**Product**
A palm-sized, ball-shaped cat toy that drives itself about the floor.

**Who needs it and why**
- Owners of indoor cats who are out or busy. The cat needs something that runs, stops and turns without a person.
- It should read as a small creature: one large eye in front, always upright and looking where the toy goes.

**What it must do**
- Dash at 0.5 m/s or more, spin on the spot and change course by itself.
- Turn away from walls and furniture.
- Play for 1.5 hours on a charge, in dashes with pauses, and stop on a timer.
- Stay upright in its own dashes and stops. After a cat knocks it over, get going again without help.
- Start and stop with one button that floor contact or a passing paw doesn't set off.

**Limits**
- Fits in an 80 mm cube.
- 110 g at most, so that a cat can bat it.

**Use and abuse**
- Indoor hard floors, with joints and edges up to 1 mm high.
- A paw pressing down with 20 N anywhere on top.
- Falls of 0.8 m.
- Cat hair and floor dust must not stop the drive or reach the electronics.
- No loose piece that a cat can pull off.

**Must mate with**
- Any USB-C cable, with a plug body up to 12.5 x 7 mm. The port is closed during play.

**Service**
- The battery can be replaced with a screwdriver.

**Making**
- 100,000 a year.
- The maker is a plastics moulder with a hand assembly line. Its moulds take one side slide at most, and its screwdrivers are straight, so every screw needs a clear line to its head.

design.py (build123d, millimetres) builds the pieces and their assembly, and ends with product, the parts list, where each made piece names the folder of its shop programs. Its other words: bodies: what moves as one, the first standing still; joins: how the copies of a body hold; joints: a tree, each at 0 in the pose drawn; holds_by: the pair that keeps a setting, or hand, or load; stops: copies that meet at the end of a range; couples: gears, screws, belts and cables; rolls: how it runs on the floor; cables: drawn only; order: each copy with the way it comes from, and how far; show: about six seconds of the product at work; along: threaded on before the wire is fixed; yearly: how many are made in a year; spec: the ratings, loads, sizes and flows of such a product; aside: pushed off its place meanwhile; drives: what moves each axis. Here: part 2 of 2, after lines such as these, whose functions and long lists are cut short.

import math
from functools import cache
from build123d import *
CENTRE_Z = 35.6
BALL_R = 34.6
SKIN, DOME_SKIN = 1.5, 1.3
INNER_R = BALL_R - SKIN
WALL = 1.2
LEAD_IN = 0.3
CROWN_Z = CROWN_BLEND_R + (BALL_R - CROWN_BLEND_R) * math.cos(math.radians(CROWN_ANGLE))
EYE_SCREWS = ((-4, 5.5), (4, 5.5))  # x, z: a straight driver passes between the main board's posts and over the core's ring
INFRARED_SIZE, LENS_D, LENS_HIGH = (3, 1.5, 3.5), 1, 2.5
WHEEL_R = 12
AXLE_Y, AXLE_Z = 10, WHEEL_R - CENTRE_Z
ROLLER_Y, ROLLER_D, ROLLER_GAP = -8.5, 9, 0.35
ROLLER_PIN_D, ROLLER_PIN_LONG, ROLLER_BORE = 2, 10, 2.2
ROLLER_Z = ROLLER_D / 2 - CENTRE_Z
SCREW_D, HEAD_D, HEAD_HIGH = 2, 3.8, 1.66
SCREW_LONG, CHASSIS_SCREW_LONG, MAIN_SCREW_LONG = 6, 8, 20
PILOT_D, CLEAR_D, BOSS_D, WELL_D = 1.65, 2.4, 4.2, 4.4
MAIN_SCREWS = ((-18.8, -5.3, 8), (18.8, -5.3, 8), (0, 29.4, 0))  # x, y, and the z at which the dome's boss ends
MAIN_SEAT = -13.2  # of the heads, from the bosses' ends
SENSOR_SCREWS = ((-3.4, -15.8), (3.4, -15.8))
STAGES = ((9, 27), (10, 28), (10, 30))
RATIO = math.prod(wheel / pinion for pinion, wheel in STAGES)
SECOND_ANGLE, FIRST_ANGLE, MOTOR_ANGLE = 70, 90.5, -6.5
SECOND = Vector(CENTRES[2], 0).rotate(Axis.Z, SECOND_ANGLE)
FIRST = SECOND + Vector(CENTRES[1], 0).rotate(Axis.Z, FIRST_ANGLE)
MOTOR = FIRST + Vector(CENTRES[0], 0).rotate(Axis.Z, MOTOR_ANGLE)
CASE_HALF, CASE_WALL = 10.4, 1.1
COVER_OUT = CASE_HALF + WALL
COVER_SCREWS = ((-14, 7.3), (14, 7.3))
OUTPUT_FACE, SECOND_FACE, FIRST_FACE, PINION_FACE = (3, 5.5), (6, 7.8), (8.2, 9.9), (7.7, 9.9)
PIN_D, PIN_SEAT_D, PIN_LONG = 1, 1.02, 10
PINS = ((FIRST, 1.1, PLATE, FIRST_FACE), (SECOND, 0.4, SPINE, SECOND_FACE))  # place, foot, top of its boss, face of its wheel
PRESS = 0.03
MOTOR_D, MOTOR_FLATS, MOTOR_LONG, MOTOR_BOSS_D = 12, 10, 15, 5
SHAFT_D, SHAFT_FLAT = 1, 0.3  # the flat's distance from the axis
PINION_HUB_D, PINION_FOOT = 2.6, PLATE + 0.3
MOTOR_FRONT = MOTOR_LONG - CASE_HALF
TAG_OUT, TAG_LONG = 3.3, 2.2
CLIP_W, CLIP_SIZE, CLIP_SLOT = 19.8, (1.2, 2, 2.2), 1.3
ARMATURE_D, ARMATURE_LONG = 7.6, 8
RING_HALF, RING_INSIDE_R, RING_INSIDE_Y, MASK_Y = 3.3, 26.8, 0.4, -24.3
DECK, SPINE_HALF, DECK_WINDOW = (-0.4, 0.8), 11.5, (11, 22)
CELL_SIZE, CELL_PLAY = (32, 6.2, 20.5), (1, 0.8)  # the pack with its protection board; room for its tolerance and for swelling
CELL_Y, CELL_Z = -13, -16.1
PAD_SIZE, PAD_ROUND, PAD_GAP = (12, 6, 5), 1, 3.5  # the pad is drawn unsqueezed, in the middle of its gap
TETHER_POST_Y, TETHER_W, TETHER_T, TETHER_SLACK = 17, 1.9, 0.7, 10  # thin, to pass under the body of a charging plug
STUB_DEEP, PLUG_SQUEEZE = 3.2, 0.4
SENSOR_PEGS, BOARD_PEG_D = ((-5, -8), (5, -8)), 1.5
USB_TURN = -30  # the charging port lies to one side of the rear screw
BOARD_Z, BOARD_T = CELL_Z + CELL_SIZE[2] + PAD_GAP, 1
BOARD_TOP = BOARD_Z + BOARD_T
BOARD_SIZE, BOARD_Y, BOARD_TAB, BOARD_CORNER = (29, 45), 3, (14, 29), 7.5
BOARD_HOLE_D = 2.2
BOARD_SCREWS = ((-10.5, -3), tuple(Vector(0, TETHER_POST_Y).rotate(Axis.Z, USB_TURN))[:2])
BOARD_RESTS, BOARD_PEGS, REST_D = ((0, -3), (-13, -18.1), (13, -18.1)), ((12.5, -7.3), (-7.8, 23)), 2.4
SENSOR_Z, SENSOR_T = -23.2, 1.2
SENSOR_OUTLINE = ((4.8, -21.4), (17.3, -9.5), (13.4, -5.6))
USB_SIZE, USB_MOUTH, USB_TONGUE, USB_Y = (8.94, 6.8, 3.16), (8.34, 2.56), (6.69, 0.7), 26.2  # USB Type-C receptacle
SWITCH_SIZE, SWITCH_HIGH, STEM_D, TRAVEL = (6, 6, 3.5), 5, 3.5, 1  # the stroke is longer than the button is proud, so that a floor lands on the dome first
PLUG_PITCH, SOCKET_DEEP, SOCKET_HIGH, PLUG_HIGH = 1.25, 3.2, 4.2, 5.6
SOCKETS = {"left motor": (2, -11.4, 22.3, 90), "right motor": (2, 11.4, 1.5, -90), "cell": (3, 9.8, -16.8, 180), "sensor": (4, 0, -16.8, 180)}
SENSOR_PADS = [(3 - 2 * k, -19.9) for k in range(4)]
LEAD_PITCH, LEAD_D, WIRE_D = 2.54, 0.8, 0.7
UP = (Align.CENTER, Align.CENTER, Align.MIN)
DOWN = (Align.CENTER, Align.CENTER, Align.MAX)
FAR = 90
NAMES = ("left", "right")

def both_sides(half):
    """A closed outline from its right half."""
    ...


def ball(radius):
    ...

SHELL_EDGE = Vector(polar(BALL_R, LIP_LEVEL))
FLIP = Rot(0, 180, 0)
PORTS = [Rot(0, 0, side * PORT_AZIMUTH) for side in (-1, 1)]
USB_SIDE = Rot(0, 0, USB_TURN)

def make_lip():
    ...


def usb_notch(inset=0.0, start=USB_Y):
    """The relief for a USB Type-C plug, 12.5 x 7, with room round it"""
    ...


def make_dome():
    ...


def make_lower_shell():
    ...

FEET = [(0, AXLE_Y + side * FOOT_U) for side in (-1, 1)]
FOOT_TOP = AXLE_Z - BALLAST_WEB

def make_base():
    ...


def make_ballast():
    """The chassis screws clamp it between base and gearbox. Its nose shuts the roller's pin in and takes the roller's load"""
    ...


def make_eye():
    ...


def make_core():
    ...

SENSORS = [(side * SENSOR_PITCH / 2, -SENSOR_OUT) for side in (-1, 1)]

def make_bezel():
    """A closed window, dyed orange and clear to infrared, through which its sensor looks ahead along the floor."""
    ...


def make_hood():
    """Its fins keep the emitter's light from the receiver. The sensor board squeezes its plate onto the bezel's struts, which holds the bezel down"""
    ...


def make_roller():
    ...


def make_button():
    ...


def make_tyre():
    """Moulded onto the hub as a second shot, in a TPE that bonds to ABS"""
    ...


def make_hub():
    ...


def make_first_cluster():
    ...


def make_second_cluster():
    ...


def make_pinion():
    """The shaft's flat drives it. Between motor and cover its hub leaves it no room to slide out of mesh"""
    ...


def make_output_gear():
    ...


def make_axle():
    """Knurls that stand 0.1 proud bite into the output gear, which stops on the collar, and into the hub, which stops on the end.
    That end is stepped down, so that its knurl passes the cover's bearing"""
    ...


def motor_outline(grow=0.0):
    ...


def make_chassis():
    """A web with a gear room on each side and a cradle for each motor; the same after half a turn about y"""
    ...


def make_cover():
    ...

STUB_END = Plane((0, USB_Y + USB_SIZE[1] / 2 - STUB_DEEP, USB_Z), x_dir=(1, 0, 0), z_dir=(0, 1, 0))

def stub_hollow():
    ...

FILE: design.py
@cache
def make_port_plug():
    sill = SHELL_EDGE.Y + 0.1
    with BuildPart() as plug:
        add(usb_notch(0.05))
        add(ball(BALL_R), mode=Mode.INTERSECT)
        add(ball(BALL_R - DOME_SKIN), mode=Mode.SUBTRACT)
        split(bisect_by=Plane.XY.offset(sill))
        # The stub grips the socket's shell, and is hollow round its tongue.
        with BuildSketch(STUB_END):
            SlotOverall(USB_MOUTH[0] + PLUG_SQUEEZE, USB_MOUTH[1] + PLUG_SQUEEZE)
        extrude(amount=STUB_DEEP + 2.4)
        chamfer(plug.edges().group_by(Axis.Y)[0], LEAD_IN)
        add(stub_hollow(), mode=Mode.SUBTRACT)
        # The tether is a loop round a post under the board: the plug pulls out and folds down, but can't come away.
        with BuildSketch(Plane.XY.offset(sill)):
            inside = USB_SIZE[0] + 0.6
            with Locations((0, TETHER_POST_Y - BOSS_D / 2 - TETHER_SLACK + FAR / 2)):
                SlotOverall(FAR + 2 * TETHER_W, inside + 2 * TETHER_W, rotation=90)
                SlotOverall(FAR, inside, rotation=90, mode=Mode.SUBTRACT)
            Circle(INNER_R, mode=Mode.INTERSECT)
        extrude(amount=TETHER_T)
    return plug.part


@cache
def make_pad():
    with BuildPart() as pad:
        with BuildSketch():
            RectangleRounded(*PAD_SIZE[:2], PAD_ROUND)
        extrude(amount=PAD_SIZE[2])
    return pad.part


def poles_of(count):
    """The pins of a socket, pin 1 first."""
    return [((k - (count - 1) / 2) * PLUG_PITCH, 0) for k in range(count)]


def socket_place(name):
    _, x, y, turn = SOCKETS[name]
    return Location((x, y, BOARD_TOP), (0, 0, turn))


def main_outline():
    with BuildSketch() as outline:
        with Locations((0, BOARD_Y)):
            Rectangle(*BOARD_SIZE)
        chamfer(outline.vertices().sort_by_distance(BOARD_SIZE)[0], BOARD_CORNER)
        Rectangle(*BOARD_TAB, rotation=USB_TURN, align=(Align.CENTER, Align.MIN))
        fillet(outline.vertices(), 1)
    return outline.sketch


def sensor_outline():
    with BuildSketch() as outline:
        Polygon(*both_sides(SENSOR_OUTLINE), align=None)
        fillet(outline.vertices(), 1)
    return outline.sketch


@cache
def make_main_board():
    with BuildPart() as board:
        with BuildSketch():
            add(main_outline())
            for spots, d in ((BOARD_SCREWS, BOARD_HOLE_D), (BOARD_PEGS, BOARD_PEG_D)):
                with Locations(*spots):
                    Circle(d / 2, mode=Mode.SUBTRACT)
        extrude(amount=BOARD_T)
    return board.part


def sensor_places():
    """Emitter and receiver of the right port, then of the left, hanging from the sensor board."""
    return [port * Location((side * x, y, SENSOR_Z), (180, 0, 0)) for side, port in zip((-1, 1), PORTS) for x, y in SENSORS]


@cache
def make_sensor_board():
    with BuildPart() as board:
        with BuildSketch():
            add(sensor_outline())
            for spots, d in ((SENSOR_SCREWS, BOARD_HOLE_D), (SENSOR_PEGS, BOARD_PEG_D)):
                with Locations(*spots):
                    Circle(d / 2, mode=Mode.SUBTRACT)
            leads = [(place * Pos(side * LEAD_PITCH / 2, 0)).position for place in sensor_places() for side in (-1, 1)]
            with Locations(*SENSOR_PADS, *((lead.X, lead.Y) for lead in leads)):
                Circle(LEAD_D / 2, mode=Mode.SUBTRACT)
        extrude(amount=SENSOR_T)
    return board.part


# Bought parts


@cache
def make_screw(long=SCREW_LONG):
    with BuildPart() as screw:
        with BuildSketch(Plane.XZ):
            Polygon((0, -long), (0.2, -long), (SCREW_D / 2, 1.6 - long), (SCREW_D / 2, 0), (HEAD_D / 2, 0), (HEAD_D / 2, 0.96), (1.3, HEAD_HIGH), (0, HEAD_HIGH), align=None)
        revolve(axis=Axis.Z)
        with Locations((0, 0, HEAD_HIGH)), PolarLocations(0, 2, angular_range=180):
            Box(2, 0.45, 0.9, align=DOWN, mode=Mode.SUBTRACT)
    return screw.part


@cache
def make_pin(d, long):
    with BuildPart() as pin:
        Cylinder(d / 2, long, align=UP)
        chamfer(pin.edges().filter_by(GeomType.CIRCLE), d / 10)
    return pin.part


@cache
def make_motor_can():
    with BuildPart() as can:
        extrude(motor_outline(), amount=-MOTOR_LONG)
        Cylinder(MOTOR_BOSS_D / 2, 0.8, align=UP)
        with Locations((0, 0, -MOTOR_LONG)):
            Cylinder(2, 0.5, align=DOWN)
            with GridLocations(2 * TAG_OUT, 0, 2, 1):
                Box(0.3, 1.4, TAG_LONG, align=DOWN)
        with Locations((0, 0, -1.5)):
            Cylinder(ARMATURE_D / 2 + 0.2, ARMATURE_LONG + 0.4, align=DOWN, mode=Mode.SUBTRACT)
        Cylinder(SHAFT_D / 2 + 0.02, 4 * MOTOR_LONG, mode=Mode.SUBTRACT)
    return can.part


@cache
def make_motor_rotor():
    with BuildPart() as rotor:
        with Locations((0, 0, PINION_FACE[1] - MOTOR_FRONT)):
            Cylinder(SHAFT_D / 2, PINION_FACE[1] + CASE_HALF + 0.3, align=DOWN)
        chamfer(rotor.edges().sort_by(Axis.Z)[-1], 0.1)
        with Locations((SHAFT_FLAT, 0, PINION_FOOT - MOTOR_FRONT)):
            Box(SHAFT_D, SHAFT_D, MOTOR_LONG, align=(Align.MIN, Align.CENTER, Align.MIN), mode=Mode.SUBTRACT)
        with Locations((0, 0, -1.7)):
            Cylinder(ARMATURE_D / 2, ARMATURE_LONG, align=DOWN)
    return rotor.part


@cache
def make_capacitor():
    with BuildPart() as capacitor:
        Cylinder(1.8, 1.3)
        fillet(capacitor.edges().filter_by(GeomType.CIRCLE), 0.5)
        Cylinder(0.2, 2 * TAG_OUT - 0.3, rotation=(0, 90, 0))
    return capacitor.part


@cache
def make_cell():
    with BuildPart() as cell:
        Box(*CELL_SIZE, align=UP)
        fillet(cell.edges().filter_by(Axis.X), 1.2)
    return cell.part


@cache
def make_infrared():
    """A side-looking emitter or phototransistor; it stands on z = 0 and looks along y."""
    with BuildPart() as lamp:
        Box(*INFRARED_SIZE, align=UP)
        with Locations((0, INFRARED_SIZE[1] / 2, LENS_HIGH)):
            Sphere(LENS_D / 2)
        with GridLocations(LEAD_PITCH, 0, 2, 1):
            Box(0.4, 0.4, SENSOR_T + 1, align=DOWN)
    return lamp.part


@cache
def make_usb_socket():
    wide, deep, high = USB_SIZE
    mouth = Plane((0, deep / 2, high / 2), x_dir=(1, 0, 0), z_dir=(0, -1, 0))
    with BuildPart() as socket:
        with BuildSketch(mouth):
            RectangleRounded(wide, high, 1.3)
        extrude(amount=deep)
        with BuildSketch(mouth):
            SlotOverall(*USB_MOUTH)
        extrude(amount=6.2, mode=Mode.SUBTRACT)
        with BuildSketch(mouth.offset(1.7)):
            Rectangle(*USB_TONGUE)
        extrude(amount=4.5)
    return socket.part


@cache
def make_switch():
    with BuildPart() as switch:
        Box(*SWITCH_SIZE, align=UP)
        with Locations((0, 0, SWITCH_SIZE[2] - 1 - TRAVEL)):
            Cylinder(STEM_D / 2 + 0.03, 2 + TRAVEL, align=UP, mode=Mode.SUBTRACT)
    return switch.part


@cache
def make_switch_stem():
    with BuildPart() as stem:
        with Locations((0, 0, SWITCH_HIGH)):
            Cylinder(STEM_D / 2, SWITCH_HIGH - SWITCH_SIZE[2] + 1, align=DOWN)
    return stem.part


@cache
def make_plug(count, grip=2 * PRESS):
    """A keyed 1.25 mm housing, where it sits in its socket."""
    with BuildPart() as plug:
        with Locations((0, 0.3, 1)):
            Box((count - 1) * PLUG_PITCH + 2 + grip, 2.1, PLUG_HIGH - 1, align=UP)
            with Locations((0, 1.05)):
                Box(PLUG_PITCH, 0.6, PLUG_HIGH - 1, align=UP)
    return plug.part


@cache
def make_socket(count):
    with BuildPart() as socket:
        with Locations((0, 0.45)):
            Box((count - 1) * PLUG_PITCH + 3, SOCKET_DEEP, SOCKET_HIGH, align=UP)
        add(make_plug(count, 0), mode=Mode.SUBTRACT)
    return socket.part


def in_mesh(turn, teeth, mate_teeth, toward):
    """How far a gear is turned to mesh with one that is turned by turn; it lies in the direction toward from that one."""
    return toward + 180 + (180 + (toward - turn) * teeth) / mate_teeth


SECOND_TURN = in_mesh(0, *STAGES[2][::-1], SECOND_ANGLE)
FIRST_TURN = in_mesh(SECOND_TURN, *STAGES[1][::-1], FIRST_ANGLE)
PINION_TURN = in_mesh(FIRST_TURN, *STAGES[0][::-1], MOTOR_ANGLE)

BODY = Pos(0, 0, CENTRE_Z)
SIDES = [Plane((0, AXLE_Y, WHEEL_R), x_dir=(0, way, 0), z_dir=(way, 0, 0)).location for way in (1, -1)]
MOTORS = [side * Pos(MOTOR.X, MOTOR.Y, MOTOR_FRONT) for side in SIDES]
ROLLER = BODY * Location((0, ROLLER_Y, ROLLER_Z), (0, 90, 0))
FROM_BELOW = Rot(180, 0, 0)

if __name__ == "__main__":
    assembly = Compound(children=[
        BODY * make_base(),  # Base-1
        BODY * make_lower_shell(),  # Lower shell-1
        *[BODY * turn * make_lip() for turn in (FLIP, Rot(0, 0, 0))],  # Lip
        BODY * make_core(),  # Core-1
        BODY * make_eye(),  # Eye-1
        BODY * make_dome(),  # Dome-1
        BODY * make_button(),  # Crown button-1
        BODY * USB_SIDE * make_port_plug(),  # Port plug-1
        *[BODY * port * make_bezel() for port in PORTS],  # Port bezel
        *[BODY * port * make_hood() for port in PORTS],  # Sensor hood
        ROLLER * make_roller(),  # Nose roller-1
        ROLLER * Pos(0, 0, -ROLLER_PIN_LONG / 2) * make_pin(ROLLER_PIN_D, ROLLER_PIN_LONG),  # Roller pin-1
        BODY * make_ballast(),  # Ballast-1
        SIDES[0] * make_chassis(),  # Chassis-1
        *[side * make_cover() for side in SIDES],  # Gearbox cover
        *[motor * make_motor_can() for motor in MOTORS],  # Motor can
        *[motor * Rot(0, 0, PINION_TURN) * make_motor_rotor() for motor in MOTORS],  # Motor rotor
        *[motor * Pos(0, 0, -MOTOR_LONG - 1.3) * make_capacitor() for motor in MOTORS],  # Suppression capacitor
        *[side * Pos(MOTOR) * Rot(0, 0, PINION_TURN) * make_pinion() for side in SIDES],  # Motor pinion
        *[side * Pos(FIRST) * Rot(0, 0, FIRST_TURN) * make_first_cluster() for side in SIDES],  # First cluster gear
        *[side * Pos(SECOND) * Rot(0, 0, SECOND_TURN) * make_second_cluster() for side in SIDES],  # Second cluster gear
        *[side * Pos(at.X, at.Y, foot) * make_pin(PIN_D, PIN_LONG) for side in SIDES for at, foot, _, _ in PINS],  # Gear pin
        *[side * make_output_gear() for side in SIDES],  # Output gear
        *[side * make_axle() for side in SIDES],  # Half-axle
        *[side * make_hub() for side in SIDES],  # Wheel hub
        *[side * make_tyre() for side in SIDES],  # Tyre
        BODY * Pos(0, CELL_Y, CELL_Z) * make_cell(),  # Cell-1
        BODY * Pos(0, CELL_Y, BOARD_Z - (PAD_GAP + PAD_SIZE[2]) / 2) * make_pad(),  # Foam pad-1
        BODY * Pos(0, 0, BOARD_Z) * make_main_board(),  # Main board-1
        BODY * USB_SIDE * Pos(0, USB_Y, BOARD_TOP) * make_usb_socket(),  # USB socket-1
        BODY * Pos(0, 0, BOARD_TOP) * make_switch(),  # Switch-1
        BODY * Pos(0, 0, BOARD_TOP) * make_switch_stem(),  # Switch stem-1
        *[BODY * socket_place(name) * make_socket(2) for name in ("left motor", "right motor")],  # Motor socket
        *[BODY * socket_place(name) * make_plug(2) for name in ("left motor", "right motor")],  # Motor plug
        BODY * socket_place("cell") * make_socket(3),  # Cell socket-1
        BODY * socket_place("cell") * make_plug(3),  # Cell plug-1
        BODY * socket_place("sensor") * make_socket(4),  # Sensor socket-1
        BODY * socket_place("sensor") * make_plug(4),  # Sensor plug-1
        BODY * Pos(0, 0, SENSOR_Z) * make_sensor_board(),  # Sensor board-1
        *[BODY * place * make_infrared() for place in sensor_places()[::2]],  # Infrared emitter
        *[BODY * place * make_infrared() for place in sensor_places()[1::2]],  # Phototransistor
        *[side * Pos(x, y, COVER_OUT) * make_screw() for side in SIDES for x, y in COVER_SCREWS],  # Cover screw
        *[BODY * Pos(x, y, SENSOR_Z + SENSOR_T) * make_screw() for x, y in SENSOR_SCREWS],  # Sensor screw
        *[BODY * Pos(x, y, FOOT_TOP - WALL) * FROM_BELOW * make_screw(CHASSIS_SCREW_LONG) for x, y in FEET],  # Chassis screw
        *[BODY * Location((x, MASK_Y + WALL, z), (-90, 0, 0)) * make_screw() for x, z in EYE_SCREWS],  # Eye screw
        *[BODY * Pos(x, y, BOARD_TOP) * make_screw() for x, y in BOARD_SCREWS],  # Board screw
        *[BODY * Pos(x, y, z + MAIN_SEAT) * FROM_BELOW * make_screw(MAIN_SCREW_LONG) for x, y, z in MAIN_SCREWS],  # Main screw
    ])

ORANGE, WHITE = "#ff5f24 plastic", "white plastic"
SCREWS = {"Cover": SCREW_LONG, "Sensor": SCREW_LONG, "Eye": SCREW_LONG, "Board": SCREW_LONG, "Chassis": CHASSIS_SCREW_LONG, "Main": MAIN_SCREW_LONG}
MOTOR_NAME = "brushed DC motor, flat can 10 x 12 x 15, 1 mm shaft with a flat, 3.7 V 0.7 W input, 16000 rpm, 0.4 mN m and 0.45 A at stall"
SWITCH_NAME = "long-travel tactile switch 6 x 6 x 5, 1 mm, 3.5 N, 12 V 50 mA"
MOTOR_RPM, MOTOR_STALL, GEAR_EFFICIENCY = 16000, 0.0004, 0.73
ABOVE, BELOW = [0, 0, 1], [0, 0, -1]


def moulded(folder, material, finish):
    return {"folder": folder, "material": material, "finish": finish}


def bought(name, material, finish, grams):
    return {"bought": name, "material": material, "finish": finish, "grams": grams}


def copies(name, count=2):
    return [f"{name}-{k + 1}" for k in range(count)]


def put(what, way=None, travel=None):
    return {"put": [what] if isinstance(what, str) else what, **({"from": way, "travel": travel} if way else {})}


def spot(place, *point):
    return [round(v, 2) for v in (place * Pos(*point)).position]


def wire(colour, start, start_way, between, rise, socket, pole):
    """One wire from its terminal through points about the ball's centre, up past the board's edge at rise, and in an arch down into its pole of a plug."""
    end = Vector(spot(BODY * socket_place(socket), poles_of(SOCKETS[socket][0])[pole][0], 0.3, PLUG_HIGH))
    up = Vector(*rise, end.Z)
    crest = (up + end) / 2 + (0, 0, (end - up).length / 2)
    way = [(start, start_way), *((spot(BODY, *point), ABOVE) for point in between), (up, ABOVE), (crest, (end - up).normalized()), (end, BELOW)]
    return {"d": WIRE_D, "finish": f"{colour} plastic", "through": [["body", *([round(v, 2) for v in triple] for triple in stop)] for stop in way]}


def motor_wires(k):
    out, name, wires = (-1, 1)[k], f"{NAMES[k]} motor", []
    for pole, colour in enumerate(("red", "black")):
        side = 1 - 2 * pole
        tag = spot(MOTORS[k], side * TAG_OUT, 0, -MOTOR_LONG - TAG_LONG)
        _, y, z = spot(MOTORS[k], side * WIRE_D / 2, CLIP_W - MOTOR.Y, 0)
        rise = (out * (BOARD_SIZE[0] / 2 + 2.5), y)
        wires.append(wire(colour, tag, ABOVE, [(out * (COVER_OUT + 1), y, z - CENTRE_Z), (*rise, BOARD_Z - 1)], rise, name, pole))
    return wires


def cell_wires():
    wires = []
    for pole, colour in enumerate(("red", "black", "white")):
        x, y = CELL_SIZE[0] / 2, CELL_Y + (pole - 1) * PLUG_PITCH
        wires.append(wire(colour, spot(BODY, x, y, DECK[1] + 1.2), (1, 0, 0), [(x + 3, y, DECK[1] + 4.2)], (x + 3, y), "cell", pole))
    return wires


def sensor_wires():
    wires = []
    for pole, (colour, (x, y)) in enumerate(zip(("yellow", "red", "black", "blue"), SENSOR_PADS)):
        rise = (poles_of(4)[3 - pole][0], y - 1.2)
        wires.append(wire(colour, spot(BODY, x, y, SENSOR_Z + SENSOR_T), ABOVE, [(*rise, z) for z in (CELL_Z + 5, DECK[1])], rise, "sensor", pole))
    return wires


def train(k):
    """The turning bodies of one side, from the wheel to the motor: name, place of the axis, copies with the driven gear first."""
    parts = (("wheel", Vector(), "Output gear", "Half-axle", "Wheel hub", "Tyre"), ("second cluster", SECOND, "Second cluster gear"),
             ("first cluster", FIRST, "First cluster gear"), ("rotor", MOTOR, "Motor pinion", "Motor rotor"))
    return [(f"{NAMES[k]} {name}", spot(SIDES[k], at.X, at.Y, SECOND_FACE[1]), [f"{piece}-{k + 1}" for piece in pieces]) for name, at, *pieces in parts]


def side_steps(k):
    """Fills one gear room, closes it and presses the wheel on."""
    n, out = k + 1, [1 - 2 * k, 0, 0]
    return [
        put([f"Gear pin-{2 * n - 1}", f"Gear pin-{2 * n}"], out, 16),
        put(f"@axle {n}", out, 16),
        put(f"Second cluster gear-{n}", out, 22),
        put(f"First cluster gear-{n}", out, 18),
        put(f"Gearbox cover-{n}", out, 16),
        put([f"Cover screw-{2 * n - 1}", f"Cover screw-{2 * n}"], out, 16),
        put(f"@wheel {n}", out, 14),
    ]


def side_groups(k):
    n, out, back = k + 1, [1 - 2 * k, 0, 0], [2 * k - 1, 0, 0]
    return [
        {"group": f"motor {n}", "steps": [put([f"Motor can-{n}", f"Motor rotor-{n}"]), put(f"Motor pinion-{n}", out, 6), put(f"Suppression capacitor-{n}", back, 6)]},
        {"group": f"axle {n}", "steps": [put(f"Half-axle-{n}"), put(f"Output gear-{n}", back, 8)]},
        {"group": f"wheel {n}", "steps": [put(f"Wheel hub-{n}"), put(f"Tyre-{n}", out, 15)]},  # the tyre's step is the second shot in the mould
    ]


BOARD_PARTS = ["USB socket-1", *copies("Motor socket"), "Cell socket-1", "Sensor socket-1"]
PLUGS = [*copies("Motor plug"), "Cell plug-1", "Sensor plug-1"]
INFRARED = [*copies("Infrared emitter"), *copies("Phototransistor")]

product = {
    "name": "Rolling ball cat toy",
    "yearly": 100000,
    "pieces": {
        "Base": moulded("base", "ABS", ORANGE),
        "Lower shell": moulded("lower_shell", "ABS", WHITE),
        "Lip": moulded("lip", "ABS", ORANGE),
        "Core": moulded("core", "ABS", ORANGE),
        "Eye": moulded("eye", "ABS", ORANGE),
        "Dome": moulded("dome", "ABS", WHITE),
        "Crown button": moulded("button", "PC", "#77777d plastic"),
        "Port plug": moulded("port_plug", "silicone", "white rubber"),
        "Port bezel": moulded("bezel", "PC", ORANGE),
        "Sensor hood": moulded("hood", "TPE", "black rubber"),
        "Nose roller": moulded("roller", "acetal (POM)", "black plastic"),
        "Ballast": moulded("ballast", "zinc", "zinc"),
        "Chassis": moulded("chassis", "acetal (POM)", "light grey plastic"),
        "Gearbox cover": moulded("cover", "acetal (POM)", "light grey plastic"),
        "Motor pinion": moulded("pinion", "acetal (POM)", WHITE),
        "First cluster gear": moulded("first_cluster", "acetal (POM)", WHITE),
        "Second cluster gear": moulded("second_cluster", "acetal (POM)", WHITE),
        "Output gear": moulded("output_gear", "acetal (POM)", WHITE),
        "Wheel hub": moulded("hub", "ABS", "grey plastic"),
        "Tyre": moulded("tyre", "TPE", "black rubber"),
        "Half-axle": {"folder": "axle", "material": "bolt steel 23MnB4", "finish": "nickel"},
        "Foam pad": {"folder": "pad", "material": "foam", "finish": "dark grey foam"},
        "Main board": {"folder": "main_board", "material": "FR4", "finish": "green plastic"},
        "Sensor board": {"folder": "sensor_board", "material": "FR4", "finish": "green plastic"},
        "Motor can": bought(MOTOR_NAME, "steel", "nickel", 3.6),
        "Motor rotor": bought(MOTOR_NAME, "steel", "steel", 1.4),
        "Suppression capacitor": bought("ceramic capacitor 100 nF 50 V", "ceramic", "#d9a441 plastic", 0.1),
        "Gear pin": {"bought": f"ISO2338 {PIN_D}x{PIN_LONG}"},
        "Roller pin": {"bought": f"ISO2338 {ROLLER_PIN_D}x{ROLLER_PIN_LONG}"},
        "Cell": bought("lithium polymer cell 602030, 3.7 V 0.3 Ah, with protection board and thermistor, pack 32 x 20.5 x 6.2", "aluminium", "aluminium", 7),
        "USB socket": bought("USB-C receptacle, 6 pins, 5 V 3 A", "stainless steel", "stainless steel", 0.7),
        "Switch": bought(SWITCH_NAME, "plastic", "black plastic", 0.2),
        "Switch stem": bought(SWITCH_NAME, "plastic", "black plastic", 0.03),
        **{f"{name} {half}": bought(f"keyed 1.25 mm {kind}, {count} poles, 1 A", "PA6", WHITE, 0.03 * count)
           for name, count in (("Motor", 2), ("Cell", 3), ("Sensor", 4)) for half, kind in (("socket", "board socket"), ("plug", "crimp plug"))},
        "Infrared emitter": bought("side-looking infrared LED 3 x 3.5 x 1.5, 940 nm, 1.3 V 20 mA", "plastic", "clear", 0.07),
        "Phototransistor": bought("side-looking phototransistor 3 x 3.5 x 1.5, daylight filter, 940 nm, 30 V 20 mA", "plastic", "black plastic", 0.07),
        **{f"{name} screw": {"bought": f"TAPPING {SCREW_D}x{long}"} for name, long in SCREWS.items()},
    },
    "bodies": {"body": ["Base-1"], **{name: pieces for k in (0, 1) for name, _, pieces in train(k)}, "roller": ["Nose roller-1"], "button": ["Crown button-1", "Switch stem-1"]},
    "joins": [
        ["Port plug-1", "USB socket-1", "press"],
        ["Crown button-1", "Switch stem-1", "rests"],
        ["Foam pad-1", "Cell-1", "glue"],
        *([part, "Main board-1", "solder"] for part in (*BOARD_PARTS, "Switch-1")),
        *([plug, plug.replace("plug", "socket"), "press"] for plug in PLUGS),  # each holds by its friction lock
        *([part, "Sensor board-1", "solder"] for part in INFRARED),
        *([f"Sensor hood-{n}", f"Infrared emitter-{n}", "press"] for n in (1, 2)),
        *([f"{a}-{n}", f"{b}-{n}", how] for n in (1, 2) for a, b, how in (
            ("Motor pinion", "Motor rotor", "press"), ("Output gear", "Half-axle", "press"), ("Wheel hub", "Half-axle", "press"),
            ("Tyre", "Wheel hub", "glue"), ("Suppression capacitor", "Motor can", "solder"))),
    ],
    "joints": [
        *({"name": name, "type": "hinge", "on": "body", "moves": name, "at": at, "axis": [1, 0, 0]} for k in (0, 1) for name, at, _ in train(k)),
        {"name": "roller", "type": "hinge", "on": "body", "moves": "roller", "at": spot(ROLLER, 0, 0, 0), "axis": [1, 0, 0]},
        # The switch sets both ends of the stroke. Upside down, the button alone drops by its float onto the dome
        {"name": "button", "type": "slide", "on": "body", "moves": "button", "at": [0, 0, CENTRE_Z + CROWN_Z], "axis": BELOW, "range": [0, TRAVEL], "holds_by": ["Switch-1", "Switch stem-1"]},
    ],
    "stops": [{"joint": "button", "at": TRAVEL, "between": ["Switch stem-1", "Switch-1"]}],
    "couples": [{"follows": fast[0], "drive": slow[0], "ratio": -wheel / pinion, "between": [fast[2][0], slow[2][0]]}
                for k in (0, 1) for slow, fast, (pinion, wheel) in zip(train(k), train(k)[1:], STAGES[::-1])],
    "drives": [{"joint": f"{name} wheel", "by": [f"Motor can-{k + 1}", f"Motor rotor-{k + 1}"], "rated": round(MOTOR_STALL / 4 * RATIO * GEAR_EFFICIENCY, 4),
                "peak": round(MOTOR_STALL * RATIO * GEAR_EFFICIENCY, 4), "speed": round(0.75 * 6 * MOTOR_RPM / RATIO)} for k, name in enumerate(NAMES)],
    "rolls": {"along": [0, -1, 0], "wheels": [*([f"{name} wheel", f"Tyre-{k + 1}"] for k, name in enumerate(NAMES)), ["roller", "Nose roller-1"]]},
    # Rails
    #   VBUS  5 V, 0.25 A: from the USB-C socket to the charger, and through a divider to a controller input.
    #   VBAT  3.7 V (3.3 to 4.2), 0.2 A in play and 0.9 A with both motors stalled: from the protected cell, through its three-wire lead
    #         (plus, minus, thermistor) and a resettable fuse that holds 0.5 A, to the motor bridges and the regulator; a divider takes it to an analogue input.
    #   +2V8  2.8 V, 40 mA: from a low-drop regulator to controller, accelerometer, lamp and infrared sensors.
    # Loads and inputs
    #   Right motor: a bridge of four MOSFETs (4 A) on two gate lines, through a red and black pair of wires. No state of the lines turns on both halves of a leg:
    #         one high drives, both low coast, both high brake. Only one is pulsed, and both rest low for 20 microseconds between states.
    #   Left motor: a like bridge and pair. Each motor takes 0.1 A running and 0.43 A at stall.
    #   Jam or wall: each bridge has a shunt of 0.22 ohm that goes to an analogue input (22 mV running, 95 mV stalled). After 0.3 s of stall the toy
    #         backs off, and after three tries it sleeps.
    #   Obstacle sensors: they look level, 43.5 degrees to either side of ahead. One MOSFET flashes both emitters (10 mA each)
    #   Accelerometer: wakes the toy, feels a bump and tells a lean, out of which a jerk of the wheels brings it.
    #   Crown button: a controller input, which wants a press of one second. Button, timer, low cell or charger turn the bridges off, as does the watchdog's reset.
    #   There are no brakes or encoders: a bridge shorts its motor to stop it, and moves are timed and ramped, so that the roller stays down.
    #   Timing, ramps and stops are the job of the controller's program, which isn't part of this design.
    "cables": [*motor_wires(0), *motor_wires(1), *cell_wires(), *sensor_wires()],
    "order": [
        *side_groups(0),
        *side_groups(1),
        {"group": "drive", "steps": [put("Chassis-1"), put("@motor 1", [-1, 0, 0], 25), put("@motor 2", [1, 0, 0], 25), *side_steps(0), *side_steps(1)]},
        {"group": "sensors", "steps": [put("Sensor board-1"), put(INFRARED, BELOW, 6), put(copies("Sensor hood"), BELOW, 6)]},
        {"group": "roller", "steps": [put("Nose roller-1"), put("Roller pin-1", [1, 0, 0], 10)]},
        {"group": "core", "steps": [put("Core-1"), put("Eye-1", [0, -1, 0], 18), put(copies("Eye screw"), [0, 1, 0], 9)]},
        {"group": "board", "steps": [put("Main board-1"), put(BOARD_PARTS, ABOVE, 6), put(["Switch-1", "Switch stem-1"], ABOVE, 6)]},
        # The button is loose in its sleeve: the suction cup that carries the dome by its crown keeps it up.
        {"group": "crown", "steps": [put("Dome-1"), put("Crown button-1", BELOW, 30)]},
        put("Base-1"),
        put("@roller", ABOVE, 45),
        put("Ballast-1", ABOVE, 45),
        put("Lower shell-1", ABOVE, 45),
        put(copies("Port bezel"), ABOVE, 45),
        put("@sensors", ABOVE, 40),
        put(copies("Sensor screw"), ABOVE, 36),
        put("@drive", ABOVE, 50),
        put(copies("Chassis screw"), BELOW, 18),
        put("Lip-1", ABOVE, 30),
        put("@core", ABOVE, 30),
        put("Cell-1", ABOVE, 28),
        put("Foam pad-1", ABOVE, 8),
        put("Lip-2", ABOVE, 14),
        put("Port plug-1", ABOVE, 12),
        {**put("@board", ABOVE, 10), "aside": {"Port plug-1": spot(USB_SIDE, 0, STUB_DEEP + 2, 0)}},
        put(copies("Board screw"), ABOVE, 14),
        put(PLUGS, ABOVE, 8),  # they come on their leads, which stand upright while the core's windows pass over them
        put("@crown", ABOVE, 32),
        put(copies("Main screw", 3), BELOW, 48),
    ],
    "show": [
        {"move": {"button": TRAVEL}, "seconds": 0.3},
        {"move": {"button": 0}, "seconds": 0.3},
        {"move": {"roll": 120}, "seconds": 1},
        {"move": {"roll": 60}, "seconds": 0.7},
        {"move": {"roll": 180}, "seconds": 0.9},
        {"move": {"roll": 150}, "seconds": 0.5},
        {"move": {"roll": 210}, "seconds": 0.7},
        {"move": {"roll": 0}, "seconds": 1.6},
    ],
    "spec": {
        "size": [2 * 35, 2 * 34, 70],
        "grams": 86,
        "volts": 3.7,
        "watts": 0.74,
        "run_hours": 1.5,
        "drop_mm": 800,
        "loads": [{"on": "Dome-1", "newtons": 20, "way": BELOW}],
    },
}
